**Kick-off: vacuum suction gripper for our carton palletizing robots**

Our cell builders need a suction gripper that picks single cartons from above and sets them on a pallet. We expect to build 120 a year. Unit cost should stay under EUR 1,900, tooling included.

**Load**
- One carton of 25 kg, its centre of mass 150 mm below its top. It is accelerated upward and sideways at 5 m/s² together.
- Holding force at least 1.5 times the load at the worst-loaded point.

**Cartons**
- Standard 400 x 300 mm and 600 x 400 mm formats, with tops up to 15 mm out of flat.
- Hand-holes and gaps may leave a quarter of the gripping area uncovered. It must still reach the −55 kPa at which our vacuum switch frees the robot.
- For cartons set against cage posts, the gripping area must move at least 80 mm either way from the wrist's axis, in the carton's length. It stays centred on the carton. Setting is manual, with at most one key.

**Robot**
- Wrist face to ISO 9409-1-80-6-M8.
- While a carton is held, the wrist face stays 300 to 420 mm above it, to clear neighbouring stacks.
- Mass up to 12 kg. Plan size up to 420 x 350 mm with the gripping area centred, for the storage rack.

**Air**
- Dry, filtered air at 6 bar, up to 600 NL/min.
- The arm's 26 mm conduit brings one 12 mm tube (8 mm bore) and one 6 mm tube, and nothing else. The valves and the vacuum switch are already on the arm. The 6 mm line serves both sensing and release.

**Hall and duty**
- Carton dust, two shifts, people nearby: no more than 80 dB(A) at 1 m.
- If the air supply fails, an airtight load must stay on.
- Worn gripping parts are changed with the tool on the robot.

Choice of processes and suppliers is open.

## Design

### What a swinging carton asks of the grip

Lifting takes 25 kg x (9.81 + 5) = 370 N. The swing adds 25 x 5 = 125 N sideways, 150 mm below the carton's top, so the grip also resists 18.75 N m of tipping. The side force needs friction, which I take as 0.5 between rubber and board.

### Forty-eight small cups instead of four large ones

Four 100 mm cups would give 4 x 7,850 mm² x 0.06 N/mm² = 1,880 N, enough in total. But a hand-hole under one cup costs a quarter of the grip, at a corner. A 20 mm foam mat that shuts by half follows only 10 mm of the 15 mm out of flat.

I choose nitrile bellows cups with a 42 mm lip and 18 mm of stroke. A lip that seals on a 30 mm circle holds 707 mm² x 0.06 = 42 N at −60 kPa, or 39 N at −55 kPa. Two bars each carry three rows of eight at 44.5 mm pitch.

The worst cup is at a corner, in a diagonal swing, with the bars at their closest. It carries 370/48 = 7.7 N of lift and 125/48/0.5 = 5.2 N for friction. Tipping gives 5.9 N along the bars and 6.1 N across, together 8.5 N. The sum is 21.4 N, so the factor at −55 kPa is 39/21.4 = 1.8.

### Two bars that move

A single box over the whole field would be about 310 mm wide and could not change format. Two 130 mm bars at 180 mm centres put the lips over 311 mm, too wide for a 300 mm carton. So the rear bar moves 15 mm inward, which brings the lips to 296 mm.

Each bar has two top slots, 90 mm apart, with a 130 mm steel nut strip in each. In a 330 mm profile the strips leave (330 − 130)/2 = 100 mm of shift each way. Four M8 screws clamp each bar to the bridge plate. At only 5 N m, a screw pulls 5/(0.2 x 0.008) = 3.1 kN. Four of them at a friction of 0.15 hold 1.9 kN, against a side load under 100 N a bar. Three of the rear screws are T-handles that lift and set back; the rest take a 6 mm key.

### Vacuum made inside the bar

A pump on the floor would draw through the 12 mm tube. If every open cup passes 15 L/min, 48 cups pass 720 L/min, which is 240 m/s in an 8 mm bore. So compressed air comes up the tube and each bar holds its own ejector.

Each ejector has three chains of four brass nozzles. A 1.2 mm throat passes about 85 NL/min at 6 bar, so six use about 500. Throats of 1.4 mm would use 680 and break the 600 limit. The later nozzles, with bores of 3, 4.6 and 7 mm, let the same jet draw more air at low vacuum. I estimate 740 L/min of free air a bar, still to be measured, and size the passages for 780. Rubber flaps shut the later stages as the vacuum deepens. The first flap shuts when the air stops and keeps the vacuum in the bar.

The exhaust leaves through a foam-lined tube with a clear 20 mm way to the far end.

### Closing the cups that miss the carton

Hand cocks for each zone would need setting for every format and could not follow a hand-hole. Each cup therefore has a 5 mm steel ball in a 6 mm pocket. The rush of air through an open cup lifts the ball 3 mm onto its seat, at an estimated 15 L/min. With all cups open each gets about 24. A 7 mm pocket would more than double the gap round the ball, from 8.6 to 18.8 mm², and lose that margin. A notch in the seat leaks a little, so the ball drops again once the cup is covered. It is 1.2 mm wide and leaves 0.5 mm² open beside the ball. At 1.5 mm that would be 0.83 mm², too much leak for a bar with half its cups open.

### An extrusion where the cost is decided

Milling a bar from solid starts with 130 x 50 x 330 mm, or 5.8 kg of aluminium, most of it turned to chips. An extruded 6063-T6 profile brings the chamber, clamp slots, valve ribs and screw ports in one section. We need 79 m a year, and one die serves both bars. The cost aim settles this choice. After sawing and facing, only the strip channels, valve holes and threads are machined.

The end caps, ejector bodies and exhaust covers are milled from 6061-T6, since 240 of each a year do not carry a casting tool. The 5,760 cups are compression moulded and their nipples turned. Nozzles are turned, except the cone behind the 1.2 mm throat, which is reamed. Gaskets, flaps, films and the ejector's flat plates are laser cut. The stem's parts are turned and the bridge plate is milled.

### A stem held in compression

The swing bends the stem's top joint with 125 N x 0.49 m = 62 N m, and about 75 with the tool's own mass. With both bars shifted out, another 48 N m comes on. I design for 145.

Welding would soften 6061-T6 where the bending is highest. Instead an M12 tie screw pulls a 36 mm tube between two flanges with 35 kN. The narrower seat has 487 mm² and a section modulus of 3,330 mm³, so it opens at 35,000 x 3,330/487 = 240 N m, a little less with its dowel hole. At 145 N m the tube sees 72 + 44 = 116 MPa of compression.

The stem group is 250 mm high and puts the wrist face 368 mm above the free lips, or 350 mm with the bellows shut. The bridge plate is 12 mm thick, which gives the M6 foot screws their thread.

### Two lines up, four hoses out

The conduit ends in a gland strapped to the stem. The 12 mm and 6 mm tubes each split in a push-in Y, and two pairs of hoses arch to the right-hand caps. They are long enough for the full shift. Fittings, balls, O-rings, screws and straps are bought.

### Building and servicing it

Each bar is built and leak-tested on the bench. Balls, tape, film and cup strips go in with the profile upside down. The nut strips slide in before the caps close the slots. The ejector enters on its cap, and the silencer follows from the other end along two foam inserts. Then the stem is bolted up, the bars clamped and the hoses plugged in. In service, cups pull off by hand from below.

### Check against the brief

- **Holding factor 1.5:** missed when a quarter of the cups hang over gaps. Spread evenly, that puts 28.5 N on the worst cup and the factor falls to 1.4. Gathered over twelve cups at one corner, the gaps leave the worst remaining cup with 17 N of lift and friction, 14 N of tipping and 10 N from the off-centre lift, and 39/41 is below 1. With every cup covered and the bars side by side it is 1.8 by calculation. Staggered fully in opposite directions they fall just under 1.5, so they must shift together. If real board lets a cup hold only half of 42 N, the factor is below 1. A pull test must confirm the rating. The lip must seal on a wider circle: 1.5 x 41 = 62 N a cup at −55 kPa asks for 38 mm instead of 30. The 44.5 mm pitch leaves no room for a larger cup, so the shape of a 42 mm bellows lip that can do it has still to be worked out, and the pull test must show that it does.
- **Formats:** met, with 2 mm a side on a 300 mm carton. At that setting the bridge plate stands 6.5 mm past the carton's edge, 88 mm above it with the bellows shut, and could touch a taller neighbour. Its rear edge must therefore come in by 6.5 mm, which still leaves 3 mm beside the clamp slots.
- **15 mm out of flat:** met, 18 mm.
- **80 mm shift, one key:** met, 100 mm.
- **−55 kPa with a quarter uncovered:** to be tested. If the gap lies under one bar, 12 of its 24 cups are open. With 1.5 mm notches I would expect a bar to manage only 8, on a tight load. The 1.2 mm notches bring that to 8 x 0.83/0.5 = 13. They also narrow the margin of the one switch that reads both bars. With all 24 cups of a bar open I expect about −45 kPa there, and with the other bar at −60 the switch reads about −53, only 2 short of freeing the robot. If the tight bar pulls past −65 kPa, the switch frees it wrongly. Tests must show that a bar with 12 open cups reaches −55 kPa, that the balls still drop on porous board, and that the switch still holds the robot back when a whole bar is open. If it doesn't, the shared sensing line must be changed so that a tight bar can't mask an open one.
- **Wrist face and height:** met, ISO pattern, 350 to 368 mm.
- **Mass:** estimated at 9.5 kg, possibly 10.6; met either way, to be weighed.
- **Plan size:** met, about 370 x 312 mm, since the inlet fittings stand about 2 mm past the 368 mm over the caps.
- **Air:** met by calculation, about 500 NL/min at 6 bar, through the two tubes given.
- **Air failure:** to be tested. The flap holds an airtight load, but a porous carton leaks down. So the tool's instructions must have the robot set its carton down as soon as the vacuum switch drops out, and call for a fence that keeps people clear of the carton's path. The cell must not start without both.
- **Noise:** to be tested.
- **Dust:** to be tested. There is a screen in every cup and one under each ejector. Life in two shifts isn't shown either; lips, flaps and valve seats need an endurance run.
- **Cup change on the robot:** met, each cup pulls off its barb from below without a tool.
- **Cost:** not costed. The shared extrusion, laser-cut sheets and bought fittings serve it, but parts, assembly and tooling have still to be added up against EUR 1,900.

The model that follows doesn't have the wider-sealing lip or the shorter plate yet. That lip, the pull test and the notch's tests hold up its release, as do the plate's edge, the costing and the other open tests.

design.py (build123d, millimetres) builds the pieces and their assembly, and ends with product, the parts list, where each made piece names the folder of its shop programs. Its other words: bodies: what moves as one, the first standing still; joins: how the copies of a body hold; joints: a tree, each at 0 in the pose drawn; holds_by: the pair that keeps a setting, or hand, or load; rattles: tumbles in a closed room; springs: their two ends; cables: drawn only; order: each copy with the way it comes from, and how far; show: about six seconds of the product at work; stands: false if it is held, hung or bolted down; mounted: what a wall, door or bench holds; hosted: borne by the machine named in part_of; part_of: the larger machine; in_place: wound, tied or threaded where it sits; limbs: a latch, tab or flap that bends as part of its piece; carries: the load of its use; yearly: how many are made in a year; spec: the ratings, loads, sizes and flows of such a product; tools: tool points with their payload. Part 1 of 2:

FILE: design.py
"""Twin-bar vacuum gripper for palletizing: two ejector bars with 48 bellows cups under a bridge plate and a stem."""
import math

from build123d import *


# Threads: major diameter, pitch, tap drill, clearance hole
M3, M4, M5 = (3, 0.5, 2.5, 3.4), (4, 0.7, 3.3, 4.5), (5, 0.8, 4.2, 5.5)
M6, M8, M12 = (6, 1, 5, 6.6), (8, 1.25, 6.8, 9), (12, 1.75, 10.2, 13.5)
G18, G14 = (9.73, 0.907, 8.8), (13.16, 1.337, 11.8)  # ISO 228 G1/8 and G1/4
DRILL_POINT = 140
LEAD_IN = 0.4
PRESS, SECOND_PRESS, PIN_PRESS = 0.03, 0.02, 0.02  # interference of nozzles and dowels; the third nozzle goes in with 4.2 kN, 125 MPa on its flat collar
CORD, FACE_GROOVE_W, FACE_GROOVE_DEEP = 1.5, 2, 1.15  # every O-ring; a face groove squeezes it 23%

# Bar profile: y across, z up from its underside
BAR_L, BAR_W, BAR_H, BAR_PITCH, BAR_Z = 330, 130, 50, 180, 56
WALL, CORNER_R = 2.5, 0.5
SHOULDER_Z, TOP_W = 30, 117
SLOT_Y, SLOT_OPEN, SLOT_LIP = 45, 8.4, 3  # top slots for M8
SLOT_W, SLOT_H = 14.6, 12.7
SIDE_Z0, SIDE_Z1, SIDE_LIP, SIDE_DEEP, SIDE_UNDERCUT = 16.5, 28, 1.8, 6, 2
FLUTE_Z, FLUTE_PITCH, FLUTES, FLUTE_R = 3, 2.6, 3, 0.6
PORT_Y, PORT_ZS, PORT_TAP = 59.5, (7.5, 35.5), 14  # screw ports for the caps, walled off from the chamber
CHANNEL_W, CHANNEL_DEEP, CHANNEL_STOCK = 20.6, 1.7, 0.5  # milled seat of a cup strip, and what the die leaves on its faces
RIB_W, RIB_TOP = 12, 12  # floor ribs with the valves
CORNER_VOID = ((54.8, 40), (61, 40), (59.4, 44.6), (57.4, 47.5), (54.8, 47.5))
CHAMBER_Y, CEILING = 54, BAR_H - WALL
LOFT_Y, LOFT_Z = SLOT_Y - SLOT_W / 2 - WALL, BAR_H - SLOT_LIP - SLOT_H - WALL  # the room between the top slots

# Cups, their strips and their ball valves
CUP_PITCH, CUPS_IN_ROW = 44.5, 8
ROWS = (-CUP_PITCH, 0, CUP_PITCH)
CUP_XS = [(k - (CUPS_IN_ROW - 1) / 2) * CUP_PITCH for k in range(CUPS_IN_ROW)]
STRIP_SCREW_XS = [k * CUP_PITCH for k in (-3, -1, 1, 3)]
CUP_D, CUP_H, NECK_D, NECK_H, CUP_WALL, CUP_BORE, CUP_STROKE = 42, 47, 22, 12, 1.2, 10, 18
FOLD_ZS, WAIST_ZS, WAIST_D, FOLD_R, WAIST_R, LIP_T = (27.5, 13.5), (20.5, 7), 26, 1.7, 0.6, 0.6
SCREEN_D, SCREEN_T, SCREEN_RIM, SCREEN_MESH = 23, 0.8, 1, 3.6
STRIP_L, STRIP_W, STRIP_T, STRIP_SINK, STRIP_TAP = 329, 20, 6, 9, 6.8
CUP_RING_BORE = 11.5  # O-ring round each nipple hole
FILM_T, FILM_HOLE, FILM_CIRCLE = 0.5, 2, 4.6
TAPE_T, TAPE_WINDOW = 0.2, 9
BALL_D, POCKET_D, POCKET_TOP, SEAT_D = 5, 6, 9, 3  # the narrow gap round the ball makes the pressure that lifts it
BYPASS_D, BYPASS_X, BYPASS_DEEP = 1.2, 1.4, 1.5  # 0.5 mm2 leaves about -45 kPa with every cup open
NIPPLE_FLANGE_D, NIPPLE_FLANGE_T = 20, 4
NIPPLE_THREAD, NIPPLE_SHANK_D, BARB_D, BARB_L = 5.5, 10.4, 13, 3  # the usual short G1/8 stud: four turns carry a cup's 42 N
NIPPLE_RELIEF_D, NIPPLE_RELIEF_W = 8.4, 1.6
NIPPLE_BORE, NIPPLE_PILOT, NIPPLE_HEX, NIPPLE_HEX_L = 6, 5.1, 5, 7  # socket for a 5 mm key
TAPE_Z = CHANNEL_DEEP - TAPE_T
STRIP_Z = TAPE_Z - FILM_T - STRIP_T
BALL_Z = TAPE_Z + BALL_D / 2

# End caps: x outward from the gasket face
CAP_T, NOTCH_W, NOTCH_DEEP = 18, 11, 6
CAP_HOLE, CAP_SCREW_L = 4.8, 23  # ISO 273 coarse: takes +-0.8 between the screw ports, where EN 12020-2 allows +-0.6
GASKET_T, GASKET_GAP, GASKET_PLAY = 1, 0.8, 0.3  # cap gaskets and flap sheet are squeezed 20%
LAND_Y = 56.4  # outside of this the cap seats metal on metal, so its screws stay clear of the gasket
PAD_H, PAD_R, PAD_PLAY = 3, 3, 0.6  # pilot that enters the profile as extruded
PAD_W, PAD_Z0, PAD_Z1 = 2 * (LOFT_Y - PAD_PLAY), RIB_TOP + PAD_PLAY, CEILING - PAD_PLAY
INLET_Y, SENSE_Y = -14, 32.5
BLOW_X, BLOW_Y = 11, 7
INLET_TAP, BLOW_TAP, SENSE_TAP = 10, 8, 8.5
FEED_D, BLOW_D, SENSE_D, DUCT_Z, SENSE_Z = 8, 5, 3, 18.5, 37  # air passages
CAP_X = BAR_L / 2 + GASKET_GAP

# Three-stage ejector: u runs from its inlet face toward the exhaust, z from the nozzles' axes
EJECTOR_L, EJECTOR_W, EJECTOR_H, EJECTOR_Z = 110, 64, 22, 33
CHAIN_YS = (-13, 0, 13)
STAGES, STAGE_W, STAGE_DEEP, STAGE_R = ((10, 24), (34, 48), (58, 78)), 44, 18, 3.5
SEAT_DS = (9, 7, 8, 10)  # reamed seats of the four nozzles
GALLERY_W, GALLERY_DEEP, COLLECTOR_DEEP = 13, 4, 11
FACE_RING_D = 17
EAR_Y, EAR_Z, EAR_TAP, EAR_DRILL, EAR_BORE_D, EAR_BORE_DEEP = 27, 5, 10.5, 13, 8, 4.5  # screws below the axes, dowels above
PIN_D, PIN_L, PIN_DEEP, PIN_PLAY = 3, 10, 6, 0.1
VALVE_U, VALVE_L, VALVE_T, VALVE_R, VALVE_SCREW_PITCH, VALVE_TAP, VALVE_DRILL = 47, 84, 4, 3, 29, 7, 8.5
VALVE_PORTS, PORT_SLOT_W, PORT_SLOTS = ((13.5, 20.5), (37.5, 44.5), (64, 74)), 4, 5  # a shut flap sags 0.5 mm into a slot at 70 kPa
FLAP_W, FLAP_MARGIN, FLAP_CUT, FLAP_ANGLES = 40, 1.5, 1, (20, 25, 16)
FLAP_WEB, FLAP_SHEET_W = 3.5, 48.8  # only narrow webs are squeezed, so the valve plate stays flat
FRAME_T, FRAME_RIM, WINDOW_R = 2, 5, 2
DUST_T, DUST_SLOT_W, DUST_SLOT_L, DUST_PITCH, DUST_SLOTS, DUST_WEB = 0.5, 0.8, 19, 2, 36, 3
VALVE_SCREWS = [(-VALVE_U + k * VALVE_SCREW_PITCH, s * EAR_Y) for k in (-1, 0, 1) for s in (-1, 1)]
EJECTOR_X = CAP_X - PAD_H

# Nozzles as (diameter, u) outside and inside; three 1.2 mm throats use about 250 NL/min at 6 bar
DRIVE_OUT = ((11, -1.5), (11, 0), (SEAT_DS[0] + PRESS, 0), (SEAT_DS[0] + PRESS, 9), (8, 13), (3.5, 18))
DRIVE_IN = ((5, -1.5), (5, 11.7), (1.2, 15), (1.2, 15.6), (1.7, 18))
SECOND_OUT = ((8.6, 20), (8.6, STAGES[0][1]), (SEAT_DS[1] + SECOND_PRESS, STAGES[0][1]), (SEAT_DS[1] + SECOND_PRESS, 33), (4.8, 39))
SECOND_IN = ((5, 20), (3, 21), (3, 33), (3.2, 39))
THIRD_OUT = ((7.5, 41.5), (7.5, 48), (SEAT_DS[2] + PRESS, 49), (SEAT_DS[2] + PRESS, STAGES[2][0]), (9.6, STAGES[2][0]), (9.6, 61), (7, 61), (6.6, 66))
THIRD_IN = ((6.4, 41.5), (4.6, 42.4), (4.6, 57), (5, 66))
DIFFUSER_OUT = ((9.6, 70), (9.6, 97), (SEAT_DS[3] + PRESS, 98), (SEAT_DS[3] + PRESS, EJECTOR_L), (12, EJECTOR_L), (12, 111.5))
DIFFUSER_IN = ((8.4, 70), (7, 70.7), (7, 89), (8.5, 111.5))

# Exhaust cover, silencer and volume inserts; a clear 20 mm way keeps the back pressure near 5 kPa at 1,030 NL/min
COVER_T, COVER_H, COVER_R, THROAT_DEEP = 21, 34, 3, 18
EXHAUST_Z, EXHAUST_D, SOCKET_D, SOCKET_DEEP, SOCKET_LEAD = (RIB_TOP + CEILING) / 2, 20, 29.5, 8, 1.2
SILENCER_D, SILENCER_WALL, SILENCER_L, SILENCER_END_D, SILENCER_END_L = 30, 2.5, 210, 29.4, 10
RING_GROOVE_D, RING_GROOVE_W, RING_GROOVE_AT, RING_BORE = 27.1, 2, 3, 26.5
LINING_T = 2.5
INSERT_L, INSERT_PLAY, INSERT_WING_Z = 194, 0.5, 16
LEDGE_Y, LEDGE_Z, LEDGE_PLAY = 9, 10, 0.3  # on the inserts' ledges the silencer sags 0.7 at most; its sockets catch it from 2
COVER_X = EJECTOR_X - EJECTOR_L
SILENCER_X = (COVER_X - COVER_T - EJECTOR_X) / 2  # the middle of silencer and insert

# Bridge plate and its clamps
PLATE_L, PLATE_W, PLATE_T, PLATE_R, EDGE_BREAK = 298, 122, 12, 10, 0.5
CLAMP_X, SPACING_TRAVEL = 46.5, 15
NUT_L, NUT_W, NUT_T, NUT_CHAMFER = 130, 14, 8, 2
WASHER_T, LOCK_T8, LOCK_T6 = 1.6, 2, 1.6
KNOB_L, KNOB_D, KNOB_TIP_D, KNOB_HUB_D, KNOB_HUB_H, KNOB_Z, KNOB_CAP_D, KNOB_CAP_H = 73, 11, 9, 16, 9, 4.7, 11, 3
KNOB_TEETH, KNOB_TEETH_DS, KNOB_TEETH_H, KNOB_POST_D, KNOB_WEB, KNOB_STUD = 24, (12, 11), 3, 7, 1.2, 25
PLATE_Z = BAR_Z + BAR_H
PLATE_TOP = PLATE_Z + PLATE_T
BAR_YS = (-BAR_PITCH / 2, BAR_PITCH / 2)
SLOT_YS = [y + s * SLOT_Y for y in BAR_YS for s in (-1, 1)]
CLAMPS = [(s * CLAMP_X, y) for y in SLOT_YS for s in (-1, 1)]
KNOBS = {4: 32, 6: 27, 7: 23}  # clamp screw: angle at which its handle is parked
KEYED = [c for k, c in enumerate(CLAMPS) if k not in KNOBS]
SHIFT = (BAR_L - NUT_L) / 2

STEM_D, FOOT_D, FOOT_T, FOOT_PCD, FOOT_SCREWS, STEM_BLEND, STEM_LAND = 36, 86, 8, 72, 6, 1.8, 0.6
STEM_H, STEM_BORE, PILOT_D, PILOT_L, PILOT_PLAY = 250, 24, 32, 4, 0.2
MOUTH_D, SPIGOT_PLAY, FOOT_SPIGOT_L, HUB_SPIGOT_L, STEM_PIN_Y = 25, 0.1, 14, 6, 15.2  # a spigot centres each flange in the tube, a dowel clocks it
HUB_D, HUB_H, HUB_R, TIE_SCREW_L, TIE_BORE_D, TIE_BORE_DEEP, TIE_WASHER_T = 44, 12, 2, 240, 25, 18, 2.5
FOOT_PIN_D, FOOT_PIN_L, FOOT_PIN_Y, FOOT_PIN_DEEP = 5, 10, 33, 4
# Robot face to ISO 9409-1-80-6-M8
HEAD_D, HEAD_T, HEAD_PCD, HEAD_SCREWS, HEAD_SPIGOT_D, HEAD_SPIGOT_H = 100, 12, 80, 6, 49.97, 4
HEAD_PIN_D, HEAD_PIN_L, HEAD_PIN_DEEP = 8, 16, 8
HEAD_CLOCK = 30  # no screw stands over the conduit, so a key reaches all six
HEAD_Z = PLATE_TOP + STEM_H - HEAD_T
TUBE_L = STEM_H - HEAD_T - HUB_H - FOOT_T
SPIGOT_D, TIE_SEAT = MOUTH_D - SPIGOT_PLAY, HEAD_T + HEAD_SPIGOT_H - TIE_BORE_DEEP

# Air lines on the stem
SUPPLY_D, PULSE_D, TUBE_BORES = 12, 6, {12: 8, 6: 4}
STRAP_W, STRAP_T, LOWER_STRAP_Z, UPPER_STRAP_Z = 28, 1.8, 184, 249.5
TIE_W, TIE_T, TIE_HEAD, TIE_HEAD_H = 3.6, 1.2, 6.4, 4.6
HOSE_TIE_T, HOSE_TIE_TAIL = 1, 5
SPLITTER_D, SPLITTER_L, SPLITTER_AT, SPLITTER_LEAN = 20, 51, (28, 0, 176), -4
UNION_D, UNION_L, UNION_AT, UNION_LEAN = 14, 33, (48.3, 0, 174), 5
REDUCER_D, REDUCER_L, REDUCER_AT, REDUCER_LEAN = 14, 38, (61.5, 0, 128), 17
COLLAR_H, BARREL_L, TUBE_IN = 3, 13, 14
GLAND_D, GLAND_HEX, GLAND_THREAD_D, GLAND_LATCH, GLAND_Z, GLAND_X = 32, 34, 25, 5, 231.5, 36
GLAND_BORE, SUPPLY_ASIDE, PULSE_ASIDE = 20, -3.8, 5.6  # the two tubes lie side by side with 2 mm to spare
GLAND_THREAD_L, GLAND_HEX_H, GLAND_L, GLAND_SOCKET = 8, 9.5, 48, 22
CONDUIT_D, CONDUIT_BORE, CONDUIT_PITCH, CONDUIT_GROOVE, CONDUIT_R, CONDUIT_BEND, CONDUIT_TAIL = 26, 21.4, 3.6, 1.5, 60, 35, 54
INLET_HEX, INLET_SEAT, INLET_H, INLET_COLLAR, INLET_STUD = 20, 17.6, 21.5, 18, 7
BLOW_BODY, BLOW_KEY, BLOW_H, BLOW_COLLAR, BLOW_STUD = 13, 4, 15.5, 10, 5.5
PLUG_WASHER_T = 1

# Ratings: supply in bar, one carton in kg, its acceleration in m/s2, its middle in mm under the lips
SUPPLY_BAR, PAYLOAD, ACCELERATION, CARTON_DROP = 6, 25, 5, 150
LIFT, SWING = round(PAYLOAD * (9.81 + ACCELERATION)), PAYLOAD * ACCELERATION

UP, DOWN = (Align.CENTER, Align.CENTER, Align.MIN), (Align.CENTER, Align.CENTER, Align.MAX)


def point_length(d):
    return d / 2 / math.tan(math.radians(DRILL_POINT / 2))


def turned(points):
    """A solid of revolution about z through (diameter, z) points."""
    with BuildPart(mode=Mode.PRIVATE) as solid:
        with BuildSketch(Plane.XZ):
            Polygon(*[(d / 2, z) for d, z in points], align=None)
        revolve(axis=Axis.Z)
    return solid.part


def drilled(d, depth, thread=0, thread_depth=0, lead_in=0):
    """A hole down from z = 0 with its drill point, and a plain thread or a lead-in at its mouth."""
    if thread:
        mouth = [(thread, 0), (thread, -thread_depth), (d, -thread_depth)]
    else:
        mouth = [(d + 2 * lead_in, 0), (d, -lead_in)] if lead_in else [(d, 0)]
    return turned([(0, 0), *mouth, (d, -depth), (0, -depth - point_length(d))])


def bored(d, depth, lead_in=LEAD_IN):
    """A flat-bottomed bore down from z = 0 with a lead-in."""
    return turned([(0, 0), (d + 2 * lead_in, 0), (d, -lead_in), (d, -depth), (0, -depth)])


def cut(tool, *places, facing=(0, 0, 1)):
    """Cuts a hole at each place, into a face that looks along facing."""
    with Locations(*[Plane(origin=p, z_dir=facing) for p in places]):
        add(tool, mode=Mode.SUBTRACT)


def both_sides(half):
    return [*half, *[(-y, z) for y, z in reversed(half)]]


def bar_outline():
    """The outline that profile and caps share."""
    with BuildSketch(mode=Mode.PRIVATE) as outline:
        with BuildLine():
            Polyline((0, 0), (BAR_W / 2, 0), (BAR_W / 2, SHOULDER_Z))
            TangentArc((BAR_W / 2, SHOULDER_Z), (TOP_W / 2, BAR_H), tangent=(0, 1))
            Line((TOP_W / 2, BAR_H), (0, BAR_H))
            mirror(about=Plane.YZ)
        make_face()
    return outline.sketch


def bar_section():
    """The extrusion die's opening; the profile is ordered to EN 12020-2."""
    hump, hump_top = CHANNEL_W / 2 + WALL, CHANNEL_DEEP + WALL
    chamber = [(RIB_W / 2, RIB_TOP), (RIB_W / 2, hump_top), (hump, hump_top), (hump, WALL), (ROWS[2] - hump, WALL), (ROWS[2] - hump, hump_top),
               (ROWS[2] - RIB_W / 2, hump_top), (ROWS[2] - RIB_W / 2, RIB_TOP), (ROWS[2] + RIB_W / 2, RIB_TOP), (ROWS[2] + RIB_W / 2, hump_top),
               (CHAMBER_Y, hump_top), (CHAMBER_Y, LOFT_Z), (LOFT_Y, LOFT_Z), (LOFT_Y, CEILING)]
    side_mid = (SIDE_Z0 + SIDE_Z1) / 2
    with BuildSketch(mode=Mode.PRIVATE) as hollows:
        Polygon(*both_sides(chamber), align=None)
        for side in (-1, 1):
            Polygon(*[(side * y, z) for y, z in CORNER_VOID[::side]], align=None)
            with Locations((side * SLOT_Y, BAR_H - SLOT_LIP - SLOT_H / 2)):
                Rectangle(SLOT_W, SLOT_H)
            with Locations((side * (BAR_W - SIDE_LIP - SIDE_DEEP) / 2, side_mid)):
                Rectangle(SIDE_DEEP - SIDE_LIP, SIDE_Z1 - SIDE_Z0 + 2 * SIDE_UNDERCUT)
        fillet(hollows.vertices(), CORNER_R)
    with BuildSketch(mode=Mode.PRIVATE) as section:
        add(bar_outline())
        add(hollows.sketch, mode=Mode.SUBTRACT)
        with Locations(*[(y, 0) for y in ROWS]):
            Rectangle(CHANNEL_W - 2 * CHANNEL_STOCK, 2 * (CHANNEL_DEEP - CHANNEL_STOCK), mode=Mode.SUBTRACT)
        for side in (-1, 1):
            with Locations((side * SLOT_Y, BAR_H)):
                Rectangle(SLOT_OPEN, 2 * SLOT_LIP + 1, mode=Mode.SUBTRACT)
            with Locations((side * BAR_W / 2, side_mid)):
                Rectangle(2 * SIDE_LIP + 1, SIDE_Z1 - SIDE_Z0, mode=Mode.SUBTRACT)
            with Locations(*[(side * BAR_W / 2, FLUTE_Z + k * FLUTE_PITCH) for k in range(FLUTES)]):
                Circle(FLUTE_R, mode=Mode.SUBTRACT)
            with Locations(*[(side * PORT_Y, z) for z in PORT_ZS]):
                Circle(M4[2] / 2, mode=Mode.SUBTRACT)
    return section.sketch


CAP_SCREWS = [(s * PORT_Y, z) for s in (-1, 1) for z in PORT_ZS]
VALVES = [(x, y) for y in ROWS for x in CUP_XS]
STRIP_SCREWS = [(x, y) for y in ROWS for x in STRIP_SCREW_XS]
STRIP_DRILL = STRIP_TAP + 2 * M4[1]


def make_bar_profile():
    with BuildPart() as bar:
        with BuildSketch(Plane.YZ):
            add(bar_section())
        extrude(amount=BAR_L / 2, both=True)
        with BuildSketch():
            with Locations(*[(0, y) for y in ROWS]):
                Rectangle(BAR_L, CHANNEL_W)
        extrude(amount=CHANNEL_DEEP, mode=Mode.SUBTRACT)
        for end in (-1, 1):
            with Locations(*[Plane(origin=(end * BAR_L / 2, y, z), z_dir=(end, 0, 0)) for y, z in CAP_SCREWS]):
                Cylinder(M4[0] / 2, PORT_TAP, align=DOWN, mode=Mode.SUBTRACT)
        with Locations(*[(x, y, 0) for x, y in VALVES]):  # ball pocket and seat over each cup; a notch in the seat lets the ball drop once the cup is covered
            Cylinder(POCKET_D / 2, POCKET_TOP, align=UP, mode=Mode.SUBTRACT)
            Cylinder(SEAT_D / 2, RIB_TOP + 1, align=UP, mode=Mode.SUBTRACT)
            with Locations((BYPASS_X, 0)):
                Cylinder(BYPASS_D / 2, POCKET_TOP + BYPASS_DEEP, align=UP, mode=Mode.SUBTRACT)
        cut(drilled(M4[2], STRIP_DRILL, M4[0], STRIP_TAP), *[(x, y, CHANNEL_DEEP) for x, y in STRIP_SCREWS], facing=(0, 0, -1))
    return bar.part


def pad_outline(play=0):
    with BuildSketch(mode=Mode.PRIVATE) as pad:
        with Locations((0, (PAD_Z0 + PAD_Z1) / 2)):
            RectangleRounded(PAD_W + 2 * play, PAD_Z1 - PAD_Z0 + 2 * play, PAD_R)
    return pad.sketch


def cap_blank():
    """What both caps share: the outline, the gasket's seat between two lands, the pilot pad, and four screw holes in notches."""
    with BuildPart(mode=Mode.PRIVATE) as cap:
        with BuildSketch(Plane.YZ):
            add(bar_outline())
        extrude(amount=CAP_T)
        with BuildSketch(Plane.YZ):
            add(bar_outline())
            Rectangle(2 * LAND_Y, 4 * BAR_H, mode=Mode.SUBTRACT)
        extrude(amount=-GASKET_GAP)
        with BuildSketch(Plane.YZ):
            add(pad_outline())
        extrude(amount=-PAD_H)
        chamfer(cap.faces().sort_by(Axis.X)[0].edges(), LEAD_IN)
        with BuildSketch(Plane.YZ.offset(CAP_T)):
            with Locations(*[(y + math.copysign(NOTCH_W / 2, y), z) for y, z in CAP_SCREWS]):
                SlotCenterToCenter(NOTCH_W, NOTCH_W)
        extrude(amount=-NOTCH_DEEP, mode=Mode.SUBTRACT)
        with BuildSketch(Plane.YZ):
            with Locations(*CAP_SCREWS):
                Circle(CAP_HOLE / 2)
        extrude(amount=CAP_T, both=True, mode=Mode.SUBTRACT)
    return cap.part


CHAIN_SPAN = CHAIN_YS[-1] - CHAIN_YS[0]
PIN_HOLE = PIN_L - PIN_DEEP + 1
INLET_DRILL, BLOW_DRILL = BAR_H - EJECTOR_Z + FEED_D / 2, BLOW_TAP + 3
DUCT_DRILL, SENSE_DRILL = BAR_H - DUCT_Z + 1, BAR_H - SENSE_Z + 1
CROSS_HOLES = ((FEED_D, CAP_T / 2, INLET_Y, EJECTOR_Z), (BLOW_D, BLOW_X, BLOW_Y, DUCT_Z), (SENSE_D, CAP_T / 2, SENSE_Y, SENSE_Z))


def make_ported_cap():
    with BuildPart() as cap:
        add(cap_blank())
        with BuildSketch(Plane.YZ.offset(-PAD_H)):  # gallery that feeds the drive nozzles
            with Locations((0, EJECTOR_Z)):
                SlotCenterToCenter(CHAIN_SPAN, GALLERY_W)
        extrude(amount=GALLERY_DEEP, mode=Mode.SUBTRACT)
        cut(drilled(G14[2], INLET_DRILL, G14[0], INLET_TAP), (CAP_T / 2, INLET_Y, BAR_H))
        cut(drilled(G18[2], BLOW_DRILL, G18[0], BLOW_TAP), (BLOW_X, BLOW_Y, BAR_H))
        cut(drilled(BLOW_D, DUCT_DRILL), (BLOW_X, BLOW_Y, BAR_H))
        cut(drilled(M5[2], SENSE_DRILL, M5[0], SENSE_TAP), (CAP_T / 2, SENSE_Y, BAR_H))
        for d, x, y, z in CROSS_HOLES:
            cut(drilled(d, PAD_H + x), (-PAD_H, y, z), facing=(-1, 0, 0))
        cut(drilled(PIN_D + PIN_PLAY, PIN_HOLE, lead_in=LEAD_IN), *[(-PAD_H, s * EAR_Y, EJECTOR_Z + EAR_Z) for s in (-1, 1)], facing=(-1, 0, 0))
        with Locations(*[Plane(origin=(CAP_T, s * EAR_Y, EJECTOR_Z - EAR_Z), z_dir=(1, 0, 0)) for s in (-1, 1)]):
            CounterBoreHole(M4[3] / 2, EAR_BORE_D / 2, EAR_BORE_DEEP)
        with BuildSketch(Plane.YZ.offset(-PAD_H)):  # an O-ring round each of these two screws keeps outside air from the chamber
            with Locations(*[(s * EAR_Y, EJECTOR_Z - EAR_Z) for s in (-1, 1)]):
                Circle(EAR_BORE_D / 2)
        extrude(amount=FACE_GROOVE_DEEP, mode=Mode.SUBTRACT)
    return cap.part


def make_far_cap():
    with BuildPart() as cap:
        add(cap_blank())
        cut(bored(SOCKET_D, SOCKET_DEEP, SOCKET_LEAD), (-PAD_H, 0, EXHAUST_Z), facing=(-1, 0, 0))
        cut(bored(EXHAUST_D, PAD_H + CAP_T), (CAP_T, 0, EXHAUST_Z), facing=(1, 0, 0))  # exhaust outlet
    return cap.part


def make_cap_gasket():
    """Hangs on the cap's pad. It lies flat here: x across the bar, y up."""
    with BuildPart() as gasket:
        with BuildSketch():
            with Locations((0, BAR_H / 2)):
                RectangleRounded(2 * (LAND_Y - GASKET_PLAY), BAR_H, CORNER_R)
            add(pad_outline(PAD_PLAY), mode=Mode.SUBTRACT)
        extrude(amount=GASKET_T)
    return gasket.part


def make_cup_strip():
    with BuildPart() as strip:
        Box(STRIP_L, STRIP_W, STRIP_T, align=UP)
        with Locations(*[(x, 0, STRIP_T) for x in CUP_XS]):
            Hole(G18[0] / 2)
        with Locations(*[Plane(origin=(x, 0, 0), z_dir=(0, 0, -1)) for x in STRIP_SCREW_XS]):
            CounterSinkHole(M4[3] / 2, STRIP_SINK / 2, counter_sink_angle=90)
        with BuildSketch(Plane.XY.offset(STRIP_T)):  # O-ring grooves
            with Locations(*[(x, 0) for x in CUP_XS]):
                Circle(CUP_RING_BORE / 2 + FACE_GROOVE_W)
                Circle(CUP_RING_BORE / 2, mode=Mode.SUBTRACT)
        extrude(amount=-FACE_GROOVE_DEEP, mode=Mode.SUBTRACT)
    return strip.part


def make_valve_film():
    """Bare on both faces, it keeps the balls in their pockets; the air passes round each ball through four holes."""
    with BuildPart() as film:
        with BuildSketch():
            Rectangle(STRIP_L, STRIP_W)
            with Locations(*[(x, 0) for x in CUP_XS]):
                with PolarLocations(FILM_CIRCLE / 2, 4):
                    Circle(FILM_HOLE / 2, mode=Mode.SUBTRACT)
            with Locations(*[(x, 0) for x in STRIP_SCREW_XS]):
                Circle(M4[3] / 2, mode=Mode.SUBTRACT)
        extrude(amount=FILM_T)
    return film.part


def make_film_tape():
    """Sticks and seals the film to the profile. Its windows are wider than the pockets, so neither balls nor dust meet the adhesive."""
    with BuildPart() as tape:
        with BuildSketch():
            Rectangle(STRIP_L, STRIP_W)
            with Locations(*[(x, 0) for x in CUP_XS]):
                Circle(TAPE_WINDOW / 2, mode=Mode.SUBTRACT)
            with Locations(*[(x, 0) for x in STRIP_SCREW_XS]):
                Circle(M4[3] / 2, mode=Mode.SUBTRACT)
        extrude(amount=TAPE_T)
    return tape.part


BARB_Z = -NIPPLE_FLANGE_T - NECK_H
NIPPLE_END = BARB_Z - BARB_L
NIPPLE_DRILL = NIPPLE_THREAD - NIPPLE_END - NIPPLE_HEX_L - 1


def make_cup_nipple():
    """The flange seats on z = 0, the G1/8 thread points up."""
    with BuildPart() as nipple:
        add(turned([(0, NIPPLE_THREAD), (NIPPLE_RELIEF_D, NIPPLE_THREAD), (G18[0], NIPPLE_THREAD - (G18[0] - NIPPLE_RELIEF_D) / 2), (G18[0], NIPPLE_RELIEF_W),
                    (NIPPLE_RELIEF_D, NIPPLE_RELIEF_W), (NIPPLE_RELIEF_D, 0), (NIPPLE_FLANGE_D, 0), (NIPPLE_FLANGE_D, LEAD_IN - NIPPLE_FLANGE_T),
                    (NIPPLE_FLANGE_D - 2 * LEAD_IN, -NIPPLE_FLANGE_T), (NIPPLE_SHANK_D, -NIPPLE_FLANGE_T), (NIPPLE_SHANK_D, BARB_Z), (BARB_D, BARB_Z),
                    (BARB_D, BARB_Z - LEAD_IN), (CUP_BORE - 1, NIPPLE_END), (0, NIPPLE_END)]))
        cut(drilled(NIPPLE_BORE, NIPPLE_DRILL), (0, 0, NIPPLE_THREAD))
        Hole(NIPPLE_PILOT / 2)
        with BuildSketch(Plane.XY.offset(NIPPLE_END)):
            RegularPolygon(NIPPLE_HEX / 2, 6, major_radius=False)
        extrude(amount=NIPPLE_HEX_L + 1, mode=Mode.SUBTRACT)
    return nipple.part


def make_bellows_cup():
    """2.5 folds of even wall; the lip lies on z = 0. A bead in the lowest waist holds the screen."""
    fold, waist, inward = CUP_D / 2 + FOLD_R, WAIST_D / 2 - WAIST_R, 2 * CUP_WALL
    shoulder, screen = CUP_H - NECK_H, WAIST_ZS[1]
    bead, bead_root = SCREEN_D / 2 - SCREEN_RIM, waist - CUP_WALL / 2
    with BuildPart() as cup:
        with BuildSketch(Plane.XZ) as wall:
            Polygon((CUP_BORE / 2, CUP_H), (CUP_BORE / 2, shoulder), (NECK_D / 2 - inward, shoulder), (fold - inward, FOLD_ZS[0]), (waist - inward, WAIST_ZS[0]),
                    (fold - inward, FOLD_ZS[1]), (bead_root, screen + CUP_WALL), (bead, screen + CUP_WALL), (bead, screen - CUP_WALL), (bead_root, screen - CUP_WALL),
                    (CUP_D / 2 - CUP_WALL, 0), (CUP_D / 2, 0), (CUP_D / 2, LIP_T), (waist, screen), (fold, FOLD_ZS[1]), (waist, WAIST_ZS[0]), (fold, FOLD_ZS[0]),
                    (NECK_D / 2, shoulder), (NECK_D / 2, CUP_H), align=None)
            for r, radius in ((fold, FOLD_R), (fold - inward, FOLD_R - CUP_WALL), (waist, WAIST_R), (waist - inward, WAIST_R + CUP_WALL), (NECK_D / 2, WAIST_R)):
                fillet([v for v in wall.vertices() if abs(v.X - r) < 1e-6], radius)
            with Locations((0, screen)):
                Rectangle(SCREEN_D, SCREEN_T, mode=Mode.SUBTRACT)
        revolve(axis=Axis.Z)
    return cup.part


def make_cup_screen():
    with BuildPart() as screen:
        with BuildSketch():
            Circle(SCREEN_D / 2)
            with GridLocations(SCREEN_MESH, SCREEN_MESH, 4, 4):
                Rectangle(SCREEN_MESH - SCREEN_T, SCREEN_MESH - SCREEN_T, mode=Mode.SUBTRACT)
        extrude(amount=SCREEN_T / 2, both=True)
    return screen.part


def flap_outline(play=0):
    u0, u1 = STAGES[0][0] - FLAP_WEB, STAGES[2][1] + FLAP_WEB
    with BuildSketch(mode=Mode.PRIVATE) as outline:
        with Locations((-(u0 + u1) / 2, 0)):
            RectangleRounded(u1 - u0 + 2 * play, FLAP_SHEET_W + 2 * play, STAGE_R + play)
    return outline.sketch


def make_ejector_body():
    """Drive and second nozzle are seated from one end, in line within 0.01; the wide third nozzle and diffuser from the other, within 0.05."""
    with BuildPart() as body:
        Box(EJECTOR_L, EJECTOR_W, EJECTOR_H, align=(Align.MAX, Align.CENTER, Align.CENTER))
        with BuildSketch(Plane.XY.offset(-EJECTOR_H / 2)):  # the three suction chambers, open below
            for u0, u1 in STAGES:
                with Locations((-(u0 + u1) / 2, 0)):
                    RectangleRounded(u1 - u0, STAGE_W, STAGE_R)
        extrude(amount=STAGE_DEEP, mode=Mode.SUBTRACT)
        with BuildSketch(Plane.XY.offset(-EJECTOR_H / 2)):  # recess that sets the flap sheet's squeeze
            add(flap_outline(GASKET_PLAY))
        extrude(amount=GASKET_GAP, mode=Mode.SUBTRACT)
        cut(drilled(M3[2], VALVE_DRILL, M3[0], VALVE_TAP), *[(x, y, -EJECTOR_H / 2) for x, y in VALVE_SCREWS], facing=(0, 0, -1))
        ends = ((0, 1, (SEAT_DS[0], STAGES[0][0]), (SEAT_DS[1], STAGES[1][0])),
                (-EJECTOR_L, -1, (SEAT_DS[3], EJECTOR_L - STAGES[2][1]), (SEAT_DS[2], EJECTOR_L - STAGES[1][1])))
        for x, way, outer, inner in ends:
            for d, depth in (outer, inner):
                cut(bored(d, depth + 1), *[(x, y, 0) for y in CHAIN_YS], facing=(way, 0, 0))
            cut(drilled(M4[2], EAR_DRILL, M4[0], EAR_TAP), *[(x, s * EAR_Y, -EAR_Z) for s in (-1, 1)], facing=(way, 0, 0))
            cut(drilled(PIN_D - PIN_PRESS, PIN_DEEP + 1, lead_in=LEAD_IN), *[(x, s * EAR_Y, EAR_Z) for s in (-1, 1)], facing=(way, 0, 0))
            with BuildSketch(Plane.YZ.offset(x)):  # O-ring groove
                SlotCenterToCenter(CHAIN_SPAN, FACE_RING_D + FACE_GROOVE_W)
                SlotCenterToCenter(CHAIN_SPAN, FACE_RING_D - FACE_GROOVE_W, mode=Mode.SUBTRACT)
            extrude(amount=-way * FACE_GROOVE_DEEP, mode=Mode.SUBTRACT)
    return body.part


def nozzle(outside, inside):
    """Turned about z, which is the ejector's u."""
    with BuildPart() as piece:
        with BuildSketch(Plane.XZ):
            Polygon(*[(d / 2, u) for d, u in (*outside, *reversed(inside))], align=None)
        revolve(axis=Axis.Z)
    return piece.part


def make_drive_nozzle():
    """Laval nozzle: a 12 degree cone doubles the throat's area, for Mach 2.2."""
    return nozzle(DRIVE_OUT, DRIVE_IN)


def make_second_nozzle():
    return nozzle(SECOND_OUT, SECOND_IN)


def make_third_nozzle():
    """A sleeve over its tip presses it in by the flat back of its collar."""
    return nozzle(THIRD_OUT, THIRD_IN)


def make_diffuser():
    return nozzle(DIFFUSER_OUT, DIFFUSER_IN)


def valve_blank():
    """Outline and screw holes of the three metal sheets under the ejector."""
    with BuildSketch(mode=Mode.PRIVATE) as blank:
        with Locations((-VALVE_U, 0)):
            RectangleRounded(VALVE_L, EJECTOR_W, VALVE_R)
        with Locations(*VALVE_SCREWS):
            Circle(M3[3] / 2, mode=Mode.SUBTRACT)
    return blank.sketch


def make_flap_sheet():
    """A tongue for each stage. The third and second shut as the vacuum deepens; the first shuts when the air stops, and keeps the vacuum in the bar."""
    ends = [*[u0 - FLAP_WEB for u0, _ in STAGES[1:]], STAGES[-1][1]]
    with BuildPart() as sheet:
        with BuildSketch():
            add(flap_outline())
            for (u0, u1), end in zip(STAGES, ends):
                root, tip = -u0 - FLAP_MARGIN, -u1 + FLAP_MARGIN
                Polygon(*[(x, y) for y, x in both_sides([(FLAP_W / 2, tip), (FLAP_W / 2, root), (FLAP_W / 2 + FLAP_CUT, root), (FLAP_W / 2 + FLAP_CUT, -end)])],
                        align=None, mode=Mode.SUBTRACT)
        extrude(amount=GASKET_T)
    return sheet.part


def make_valve_plate():
    """The bars between its slots carry the shut flaps."""
    with BuildPart() as plate:
        with BuildSketch():
            add(valve_blank())
            for u0, u1 in VALVE_PORTS:
                with Locations((-(u0 + u1) / 2, 0)):
                    with GridLocations(0, 2 * PORT_SLOT_W, 1, PORT_SLOTS):
                        SlotOverall(u1 - u0, PORT_SLOT_W, mode=Mode.SUBTRACT)
        extrude(amount=VALVE_T)
    return plate.part


def make_screen_frame():
    with BuildPart() as frame:
        with BuildSketch():
            add(valve_blank())
            with Locations((-VALVE_U, 0)):
                RectangleRounded(VALVE_L - 2 * FRAME_RIM, STAGE_W, WINDOW_R, mode=Mode.SUBTRACT)
        extrude(amount=FRAME_T)
    return frame.part


def make_dust_screen():
    with BuildPart() as screen:
        with BuildSketch():
            add(valve_blank())
            with Locations((-VALVE_U, 0)):
                with GridLocations(DUST_PITCH, DUST_SLOT_L + DUST_WEB, DUST_SLOTS, 2):
                    SlotOverall(DUST_SLOT_L, DUST_SLOT_W, rotation=90, mode=Mode.SUBTRACT)
        extrude(amount=DUST_T)
    return screen.part


def make_exhaust_cover():
    """Gathers the three jets into the silencer. Its face lies on x = 0, z counts from the bar's underside."""
    with BuildPart() as cover:
        with BuildSketch(Plane.YZ):
            with Locations((0, EXHAUST_Z)):
                RectangleRounded(EJECTOR_W, COVER_H, COVER_R)
        extrude(amount=-COVER_T)
        with BuildSketch(Plane.YZ):
            with Locations((0, EJECTOR_Z)):
                SlotCenterToCenter(CHAIN_SPAN, GALLERY_W)
        extrude(amount=-COLLECTOR_DEEP, mode=Mode.SUBTRACT)
        cut(bored(SOCKET_D, SOCKET_DEEP, SOCKET_LEAD), (-COVER_T, 0, EXHAUST_Z), facing=(-1, 0, 0))
        cut(bored(EXHAUST_D, THROAT_DEEP), (-COVER_T, 0, EXHAUST_Z), facing=(-1, 0, 0))
        cut(drilled(PIN_D + PIN_PLAY, PIN_HOLE, lead_in=LEAD_IN), *[(0, s * EAR_Y, EJECTOR_Z + EAR_Z) for s in (-1, 1)], facing=(1, 0, 0))
        with Locations(*[Plane(origin=(-COVER_T, s * EAR_Y, EJECTOR_Z - EAR_Z), z_dir=(-1, 0, 0)) for s in (-1, 1)]):
            CounterBoreHole(M4[3] / 2, EAR_BORE_D / 2, EAR_BORE_DEEP)
    return cover.part


SILENCER_BORE = SILENCER_D - 2 * SILENCER_WALL
RING_AT = SILENCER_L / 2 - RING_GROOVE_AT - RING_GROOVE_W / 2


def make_silencer_tube():
    end = SILENCER_L / 2
    half = [(SILENCER_D, end - SILENCER_END_L), (SILENCER_END_D, end - SILENCER_END_L), (SILENCER_END_D, RING_AT - RING_GROOVE_W / 2), (RING_GROOVE_D, RING_AT - RING_GROOVE_W / 2),
            (RING_GROOVE_D, RING_AT + RING_GROOVE_W / 2), (SILENCER_END_D, RING_AT + RING_GROOVE_W / 2), (SILENCER_END_D, end - 2 * LEAD_IN), (SILENCER_END_D - 4 * LEAD_IN, end), (SILENCER_BORE, end)]
    with BuildPart() as tube:
        add(turned([*half, *[(d, -z) for d, z in reversed(half)]]))
    return tube.part


def make_silencer_lining():
    with BuildPart() as lining:
        Cylinder(SILENCER_BORE / 2, SILENCER_L)
        Hole(SILENCER_BORE / 2 - LINING_T)
    return lining.part


INSERT_BACK, INSERT_FOOT_Y = SILENCER_D / 2 + INSERT_PLAY, ROWS[2] - CHANNEL_W / 2 - WALL - INSERT_PLAY
INSERT_Y, INSERT_LOFT_Y = CHAMBER_Y - INSERT_PLAY, LOFT_Y - INSERT_PLAY
INSERT_SHOULDER, INSERT_TOP = LOFT_Z - INSERT_PLAY, CEILING - INSERT_PLAY
CRADLE_H = 2 * (math.sqrt((SILENCER_D / 2) ** 2 - LEDGE_Y ** 2) + LEDGE_PLAY)


def make_volume_insert():
    """One on each side of the silencer fills dead room, and two ledges guide the tube to its socket; the vacuum runs along the ribs under wing and ledge."""
    with BuildPart() as insert:
        with BuildSketch(Plane.YZ):
            Polygon((INSERT_BACK, WALL), (INSERT_FOOT_Y, WALL), (INSERT_FOOT_Y, INSERT_WING_Z), (INSERT_Y, INSERT_WING_Z), (INSERT_Y, INSERT_SHOULDER),
                    (INSERT_LOFT_Y, INSERT_SHOULDER), (INSERT_LOFT_Y, INSERT_TOP), (LEDGE_Y, INSERT_TOP), (LEDGE_Y, LEDGE_Z), (INSERT_BACK, LEDGE_Z), align=None)
            with Locations((0, EXHAUST_Z)):
                Rectangle(2 * INSERT_BACK, CRADLE_H, mode=Mode.SUBTRACT)
        extrude(amount=INSERT_L / 2, both=True)
    return insert.part


def make_nut_strip():
    with BuildPart() as nut:
        Box(NUT_L, NUT_W, NUT_T, align=DOWN)
        chamfer(nut.edges().filter_by(Axis.Z), NUT_CHAMFER)
        with GridLocations(2 * CLAMP_X, 0, 2, 1):
            Hole(M8[0] / 2)
    return nut.part


def make_bridge_plate():
    with BuildPart() as plate:
        with BuildSketch():
            RectangleRounded(PLATE_W, PLATE_L, PLATE_R)
        extrude(amount=PLATE_T)
        chamfer(plate.edges().filter_by(Plane.XY), EDGE_BREAK)
        with BuildSketch():
            with Locations(*CLAMPS[:4]):
                Circle(M8[3] / 2)
            with Locations(*[(x, y - SPACING_TRAVEL / 2) for x, y in CLAMPS[4:]]):  # the rear bar can be set closer
                SlotCenterToCenter(SPACING_TRAVEL, M8[3], rotation=90)
            with PolarLocations(FOOT_PCD / 2, FOOT_SCREWS):
                Circle(M6[0] / 2)
        extrude(amount=PLATE_T, mode=Mode.SUBTRACT)
        cut(bored(PILOT_D + PILOT_PLAY, PILOT_L + 1), (0, 0, PLATE_T))
        cut(drilled(FOOT_PIN_D - PIN_PRESS, FOOT_PIN_L - FOOT_PIN_DEEP + 1, lead_in=LEAD_IN), (0, FOOT_PIN_Y, PLATE_T))
    return plate.part


STEM_SEAT_D = STEM_D + 2 * STEM_BLEND


def make_stem_tube():
    """Its flared end stands on the foot flange, at z = 0."""
    with BuildPart() as tube:
        with BuildSketch(Plane.XZ):
            with BuildLine():
                Polyline((STEM_D / 2, STEM_LAND + STEM_BLEND), (STEM_D / 2, TUBE_L), (STEM_BORE / 2, TUBE_L), (STEM_BORE / 2, 0), (STEM_SEAT_D / 2, 0), (STEM_SEAT_D / 2, STEM_LAND))
                RadiusArc((STEM_SEAT_D / 2, STEM_LAND), (STEM_D / 2, STEM_LAND + STEM_BLEND), STEM_BLEND)
            make_face()
        revolve(axis=Axis.Z)
        for z, way, spigot in ((0, -1, FOOT_SPIGOT_L), (TUBE_L, 1, HUB_SPIGOT_L)):
            cut(bored(MOUTH_D, spigot + 1, EDGE_BREAK), (0, 0, z), facing=(0, 0, way))
            cut(drilled(PIN_D + PIN_PLAY, PIN_HOLE), (0, STEM_PIN_Y, z), facing=(0, 0, way))
    return tube.part


def make_foot_flange():
    """A pilot centres it in the plate, and the tie screw goes two diameters into its spigot; z = 0 is the plate's top."""
    with BuildPart() as foot:
        Cylinder(FOOT_D / 2, FOOT_T, align=UP)
        chamfer(foot.edges().filter_by(GeomType.CIRCLE), EDGE_BREAK)
        Cylinder(PILOT_D / 2, PILOT_L, align=DOWN)
        Cylinder(SPIGOT_D / 2, FOOT_T + FOOT_SPIGOT_L, align=UP)
        ends = foot.faces().sort_by(Axis.Z)
        chamfer([*ends[0].edges(), *ends[-1].edges()], EDGE_BREAK)
        Hole(M12[0] / 2)
        with PolarLocations(FOOT_PCD / 2, FOOT_SCREWS):
            Hole(M6[3] / 2)
        cut(drilled(FOOT_PIN_D + PIN_PLAY, FOOT_PIN_DEEP + 1, lead_in=LEAD_IN), (0, FOOT_PIN_Y, 0), facing=(0, 0, -1))
        cut(drilled(PIN_D - PIN_PRESS, PIN_DEEP + 1, lead_in=LEAD_IN), (0, STEM_PIN_Y, FOOT_T))
    return foot.part


def make_robot_flange():
    """The tie screw's head is sunk in its hub, where the robot's wrist shuts it in; z = 0 is the underside of its rim."""
    with BuildPart() as head:
        Cylinder(HEAD_D / 2, HEAD_T, align=UP)
        chamfer(head.edges().filter_by(GeomType.CIRCLE), EDGE_BREAK)
        Cylinder(HUB_D / 2, HUB_H, align=DOWN)
        fillet(head.edges().filter_by(GeomType.CIRCLE).group_by(Axis.Z)[1].sort_by(SortBy.RADIUS)[0], HUB_R)
        Cylinder(HEAD_SPIGOT_D / 2, HEAD_T + HEAD_SPIGOT_H, align=UP)
        Cylinder(SPIGOT_D / 2, HUB_H + HUB_SPIGOT_L, align=DOWN)
        ends = head.faces().sort_by(Axis.Z)
        chamfer([*ends[0].edges(), *ends[-1].edges()], EDGE_BREAK)
        cut(bored(TIE_BORE_D, TIE_BORE_DEEP, EDGE_BREAK), (0, 0, HEAD_T + HEAD_SPIGOT_H))
        Hole(M12[3] / 2)
        with PolarLocations(HEAD_PCD / 2, HEAD_SCREWS, HEAD_CLOCK):
            Hole(M8[3] / 2)
        cut(bored(HEAD_PIN_D - PIN_PRESS, HEAD_T), (-HEAD_PCD / 2, 0, HEAD_T))
        cut(drilled(PIN_D - PIN_PRESS, PIN_DEEP + 1, lead_in=LEAD_IN), (0, STEM_PIN_Y, -HUB_H), facing=(0, 0, -1))
    return head.part


# Bought parts


def socket_screw(d, length, head_d, key):
    """ISO 4762"""
    with BuildPart() as screw:
        add(turned([(0, -length), (0.8 * d, -length), (d, 0.1 * d - length), (d, 0), (head_d, 0), (head_d, 0.9 * d), (head_d - 0.2 * d, d), (0, d)]))
        with BuildSketch(Plane.XY.offset(d)):
            RegularPolygon(key / 2, 6, major_radius=False)
        extrude(amount=-0.55 * d, mode=Mode.SUBTRACT)
    return screw.part


def make_strip_screw():
    """ISO 10642 M4x12"""
    with BuildPart() as screw:
        add(turned([(0, -12), (3.2, -12), (4, -11.6), (4, -2.48), (8.96, 0), (0, 0)]))
        with BuildSketch():
            RegularPolygon(2.5 / 2, 6, major_radius=False)
        extrude(amount=-1.8, mode=Mode.SUBTRACT)
    return screw.part


def make_cap_screw():
    """Pan head M4x25 with its captive spring washer and flat washer, which bears on z = 0."""
    with BuildPart() as screw:
        add(turned([(0, -CAP_SCREW_L), (3.2, -CAP_SCREW_L), (4, 0.4 - CAP_SCREW_L), (4, 0), (9, 0), (9, 0.8), (7.6, 0.8), (7.6, 2), (8, 2), (8, 5.1), (0, 5.1)]))
        fillet(screw.faces().sort_by(Axis.Z)[-1].edges(), 2)
        with BuildSketch(Plane.XY.offset(5.1)):
            Rectangle(3.6, 1)
            Rectangle(1, 3.6)
        extrude(amount=-2, mode=Mode.SUBTRACT)
    return screw.part


def make_valve_screw():
    """ISO 7380 M3x12"""
    with BuildPart() as screw:
        add(turned([(0, -12), (2.3, -12), (3, -11.65), (3, 0), (5.7, 0), (5.7, 0.25), (4.6, 1.1), (2.8, 1.65), (0, 1.65)]))
        with BuildSketch(Plane.XY.offset(1.65)):
            RegularPolygon(2 / 2, 6, major_radius=False)
        extrude(amount=-1.1, mode=Mode.SUBTRACT)
    return screw.part

def washer(bore, d, t, split=False):
    with BuildPart() as ring:
        Cylinder(d / 2, t, align=UP)
        Hole(bore / 2)
        if split:
            with Locations(Location((d / 2, 0, t / 2), (30, 0, 0))):
                Box(d / 2, 0.3, 4 * t, mode=Mode.SUBTRACT)
    return ring.part


def dowel(d, length):
    """ISO 2338"""
    with BuildPart() as pin:
        Cylinder(d / 2, length, align=UP)
        chamfer(pin.edges().filter_by(GeomType.CIRCLE), d / 10)
    return pin.part


def make_valve_ball():
    with BuildPart() as ball:
        Sphere(BALL_D / 2)
    return ball.part


def make_face_ring():
    """O-ring 32 x 1.5 as it lies in the ejector's oval groove."""
    with BuildPart() as ring:
        with BuildSketch(mode=Mode.PRIVATE) as groove:
            SlotCenterToCenter(CHAIN_SPAN, FACE_RING_D)
        with BuildSketch(Plane.YZ):
            with Locations((FACE_RING_D / 2, 0)):
                Circle(CORD / 2)
        sweep(path=groove.wire())
    return ring.part


def o_ring(bore):
    with BuildPart() as ring:
        Torus((bore + CORD) / 2, CORD / 2)
    return ring.part


def knob_teeth(play=0):
    with BuildSketch(mode=Mode.PRIVATE) as teeth:
        Polygon(*[Vector(KNOB_TEETH_DS[k % 2] / 2 + play, 0).rotate(Axis.Z, k * 180 / KNOB_TEETH) for k in range(2 * KNOB_TEETH)], align=None)
    return teeth.sketch


def make_knob_screw():
    """Toothed insert of the adjustable T-handle, with its stud and the socket head that keeps the handle on; it bears on z = 0."""
    top = KNOB_HUB_H + KNOB_CAP_H
    with BuildPart() as screw:
        add(turned([(0, -KNOB_STUD), (M8[2], -KNOB_STUD), (M8[0], 0.6 - KNOB_STUD), (M8[0], 0), (KNOB_TEETH_DS[0] + 1, 0), (KNOB_TEETH_DS[0] + 1, LEAD_IN), (KNOB_POST_D, LEAD_IN),
                    (KNOB_POST_D, KNOB_HUB_H), (KNOB_CAP_D, KNOB_HUB_H), (KNOB_CAP_D, top), (0, top)]))
        fillet(screw.faces().sort_by(Axis.Z)[-1].edges(), KNOB_CAP_H / 2)
        with BuildSketch(Plane.XY.offset(LEAD_IN)):
            add(knob_teeth())
        extrude(amount=KNOB_TEETH_H)
        with BuildSketch(Plane.XY.offset(top)):
            RegularPolygon(4 / 2, 6, major_radius=False)
        extrude(amount=-KNOB_CAP_H, mode=Mode.SUBTRACT)
    return screw.part


def make_knob():
    """Lifted 3 mm against its spring, it leaves the insert's teeth and swings back, 15 degrees a tooth. So the handle beside the stem,
    which has 60 degrees of room at the closest spacing, tightens and unscrews like a ratchet."""
    tip, web = KNOB_L / 2 - KNOB_TIP_D / 2, LEAD_IN + KNOB_TEETH_H
    with BuildPart() as knob:
        with Locations((0, 0, LEAD_IN)):
            Cylinder(KNOB_HUB_D / 2, KNOB_HUB_H - LEAD_IN, align=UP)
        fillet(knob.faces().sort_by(Axis.Z)[-1].edges(), 2)
        with BuildSketch(Plane.XY.offset(KNOB_Z)):
            with BuildLine():
                ThreePointArc((-tip, KNOB_TIP_D / 2), (0, KNOB_D / 2), (tip, KNOB_TIP_D / 2))
                RadiusArc((tip, KNOB_TIP_D / 2), (KNOB_L / 2, 0), KNOB_TIP_D / 2)
                Line((KNOB_L / 2, 0), (-KNOB_L / 2, 0))
                RadiusArc((-KNOB_L / 2, 0), (-tip, KNOB_TIP_D / 2), KNOB_TIP_D / 2)
            make_face()
        revolve(axis=Axis((0, 0, KNOB_Z), (1, 0, 0)))
        with Locations((0, 0, LEAD_IN)):
            Cylinder(KNOB_HUB_D / 2 + LEAD_IN, KNOB_D, align=DOWN, mode=Mode.SUBTRACT)  # clears the washer
        with BuildSketch():
            add(knob_teeth(0.1))
        extrude(amount=web, mode=Mode.SUBTRACT)
        with Locations((0, 0, web + KNOB_WEB)):
            Cylinder(KNOB_CAP_D / 2 + 0.2, KNOB_D, align=UP, mode=Mode.SUBTRACT)
        Hole(KNOB_POST_D / 2 + 0.1)
    return knob.part


def push_in_fitting(thread, thread_l, tube, across_flats, seat_d, height):
    """The seat lies on z = 0; the release collar is a piece of its own."""
    top, hex_low, hex_high, bevel = height - COLLAR_H, COLLAR_H, height - 2 * COLLAR_H, 1.2
    with BuildPart() as fitting:
        with BuildSketch(Plane.XY.offset(hex_low)):
            RegularPolygon(across_flats / 2, 6, major_radius=False, rotation=10)
        extrude(amount=hex_high - hex_low)
        add(turned([(0, hex_low), (across_flats - 0.2, hex_low), (1.2 * across_flats, hex_low + bevel), (1.2 * across_flats, hex_high - bevel),
                    (across_flats - 0.2, hex_high), (0, hex_high)]), mode=Mode.INTERSECT)
        add(turned([(0, -thread_l), (thread[2], -thread_l), (thread[0], 0.6 - thread_l), (thread[0], 0), (seat_d, 0), (seat_d, hex_high - bevel),
                    (across_flats - 0.8, hex_high - bevel), (across_flats - 0.8, top - 0.5), (across_flats - 2, top), (0, top)]))
        Hole(tube / 3)
        with Locations((0, 0, top)):
            Cylinder(tube / 2 + 0.1, TUBE_IN - COLLAR_H, align=DOWN, mode=Mode.SUBTRACT)
            Cylinder(tube / 2 + 1, COLLAR_H, align=DOWN, mode=Mode.SUBTRACT)
    return fitting.part


def make_blow_fitting():
    """Round body, driven by a key through its bore. The seat lies on z = 0."""
    top = BLOW_H - COLLAR_H
    with BuildPart() as fitting:
        add(turned([(0, -BLOW_STUD), (G18[2], -BLOW_STUD), (G18[0], 0.6 - BLOW_STUD), (G18[0], 0), (BLOW_BODY, 0), (BLOW_BODY, top - 1), (BLOW_BODY - 2, top), (0, top)]))
        with BuildSketch():
            RegularPolygon(BLOW_KEY / 2, 6, major_radius=False)
        extrude(amount=top, both=True, mode=Mode.SUBTRACT)
        with Locations((0, 0, top)):
            Cylinder(PULSE_D / 2 + 0.1, TUBE_IN - COLLAR_H, align=DOWN, mode=Mode.SUBTRACT)
            Cylinder(PULSE_D / 2 + 1, COLLAR_H, align=DOWN, mode=Mode.SUBTRACT)
    return fitting.part


def release_collar(tube, d):
    """Its top lies on z = 0."""
    with BuildPart() as collar:
        add(turned([(tube + 0.2, 0), (d - 1, 0), (d, -0.5), (d, 1 - COLLAR_H), (tube + 2, 1 - COLLAR_H), (tube + 2, -2 * COLLAR_H), (tube + 0.2, -2 * COLLAR_H)]))
    return collar.part


def connector(length, top_tube, top_d, leg_tube, leg_d, legs):
    """Plastic push-in connector from z = 0 up: one socket above, one or two below, each with its collar."""
    ys = [(k - (legs - 1) / 2) * leg_d for k in range(legs)]

    def barrel(tube, d):
        return turned([(0, 0), (d - 2, 0), (d - 1, -0.5), (d - 1, 1 - COLLAR_H), (tube + 2, 1 - COLLAR_H), (tube + 2, -COLLAR_H), (d - 1, -COLLAR_H), (d - 1, -COLLAR_H - 1.5),
                       (d, -COLLAR_H - 1.5), (d, -COLLAR_H - BARREL_L + 1), (d - 3, -COLLAR_H - BARREL_L), (0, -COLLAR_H - BARREL_L)])

    with BuildPart() as body:
        with BuildSketch(Plane.XY.offset(BARREL_L)):
            SlotOverall(legs * leg_d - 3, leg_d - 3, rotation=90) if legs > 1 else Circle((leg_d - 3) / 2)
        extrude(amount=length / 2 - BARREL_L + 2)
        with Locations((0, 0, length / 2)):
            Cylinder((top_d - 3.4) / 2, length / 2 - BARREL_L, align=UP)
        with Locations((0, 0, length)):
            add(barrel(top_tube, top_d))
            Cylinder(top_tube / 2, TUBE_IN, align=DOWN, mode=Mode.SUBTRACT)
            Cylinder(top_tube / 3, length / 2 + 2, align=DOWN, mode=Mode.SUBTRACT)
        with Locations(*[Location((0, y * 1.002, 0), (180, 0, 0)) for y in ys]):
            add(barrel(leg_tube, leg_d))
            Cylinder(leg_tube / 2, TUBE_IN, align=DOWN, mode=Mode.SUBTRACT)
            Cylinder(leg_tube / 3, length / 2, align=DOWN, mode=Mode.SUBTRACT)
        if legs > 1:
            with Locations((0, 0, length / 2 - leg_tube / 4)):
                Box(leg_tube / 2, leg_d, leg_tube / 2, mode=Mode.SUBTRACT)
    return body.part


def make_gland():
    """M25 conduit fitting with its latch, thread downward."""
    hex_top = GLAND_THREAD_L + GLAND_HEX_H
    with BuildPart() as gland:
        add(turned([(0, 0), (GLAND_THREAD_D - 1, 0), (GLAND_THREAD_D, 0.5), (GLAND_THREAD_D, hex_top), (GLAND_D, hex_top), (GLAND_D, GLAND_L - 1), (GLAND_D - 2, GLAND_L), (0, GLAND_L)]))
        with BuildSketch(Plane.XY.offset(GLAND_THREAD_L)):
            RegularPolygon(GLAND_HEX / 2, 6, major_radius=False, rotation=30)
        extrude(amount=GLAND_HEX_H)
        with BuildSketch(Plane.XZ):
            Polygon((GLAND_D / 2, GLAND_THREAD_L), (GLAND_D / 2 + 2.5, GLAND_THREAD_L), (GLAND_D / 2 + GLAND_LATCH, GLAND_THREAD_L + 6), (GLAND_D / 2 + GLAND_LATCH, hex_top), (GLAND_D / 2, hex_top), align=None)
        extrude(amount=GLAND_HEX_H / 2, both=True)
        cut(bored(GLAND_BORE, GLAND_L), (0, 0, 0), facing=(0, 0, -1))
        with Locations((0, 0, GLAND_L)):
            Cylinder(CONDUIT_D / 2, GLAND_SOCKET, align=DOWN, mode=Mode.SUBTRACT)
    return gland.part


CONDUIT_Z = GLAND_Z + GLAND_L - GLAND_SOCKET


def conduit_way(aside=0, beyond=0):
    """Centre line of the conduit, or of a tube that lies aside of it: up out of the gland, then away toward the robot's arm."""
    with BuildLine(Plane.XZ, mode=Mode.PRIVATE) as way:
        straight = Line((GLAND_X + aside, CONDUIT_Z), (GLAND_X + aside, CONDUIT_Z + GLAND_SOCKET))
        bend = CenterArc((GLAND_X + CONDUIT_R, CONDUIT_Z + GLAND_SOCKET), CONDUIT_R - aside, 180, -CONDUIT_BEND)
        PolarLine(bend @ 1, CONDUIT_TAIL + beyond, 90 - CONDUIT_BEND)
    return way.wire()
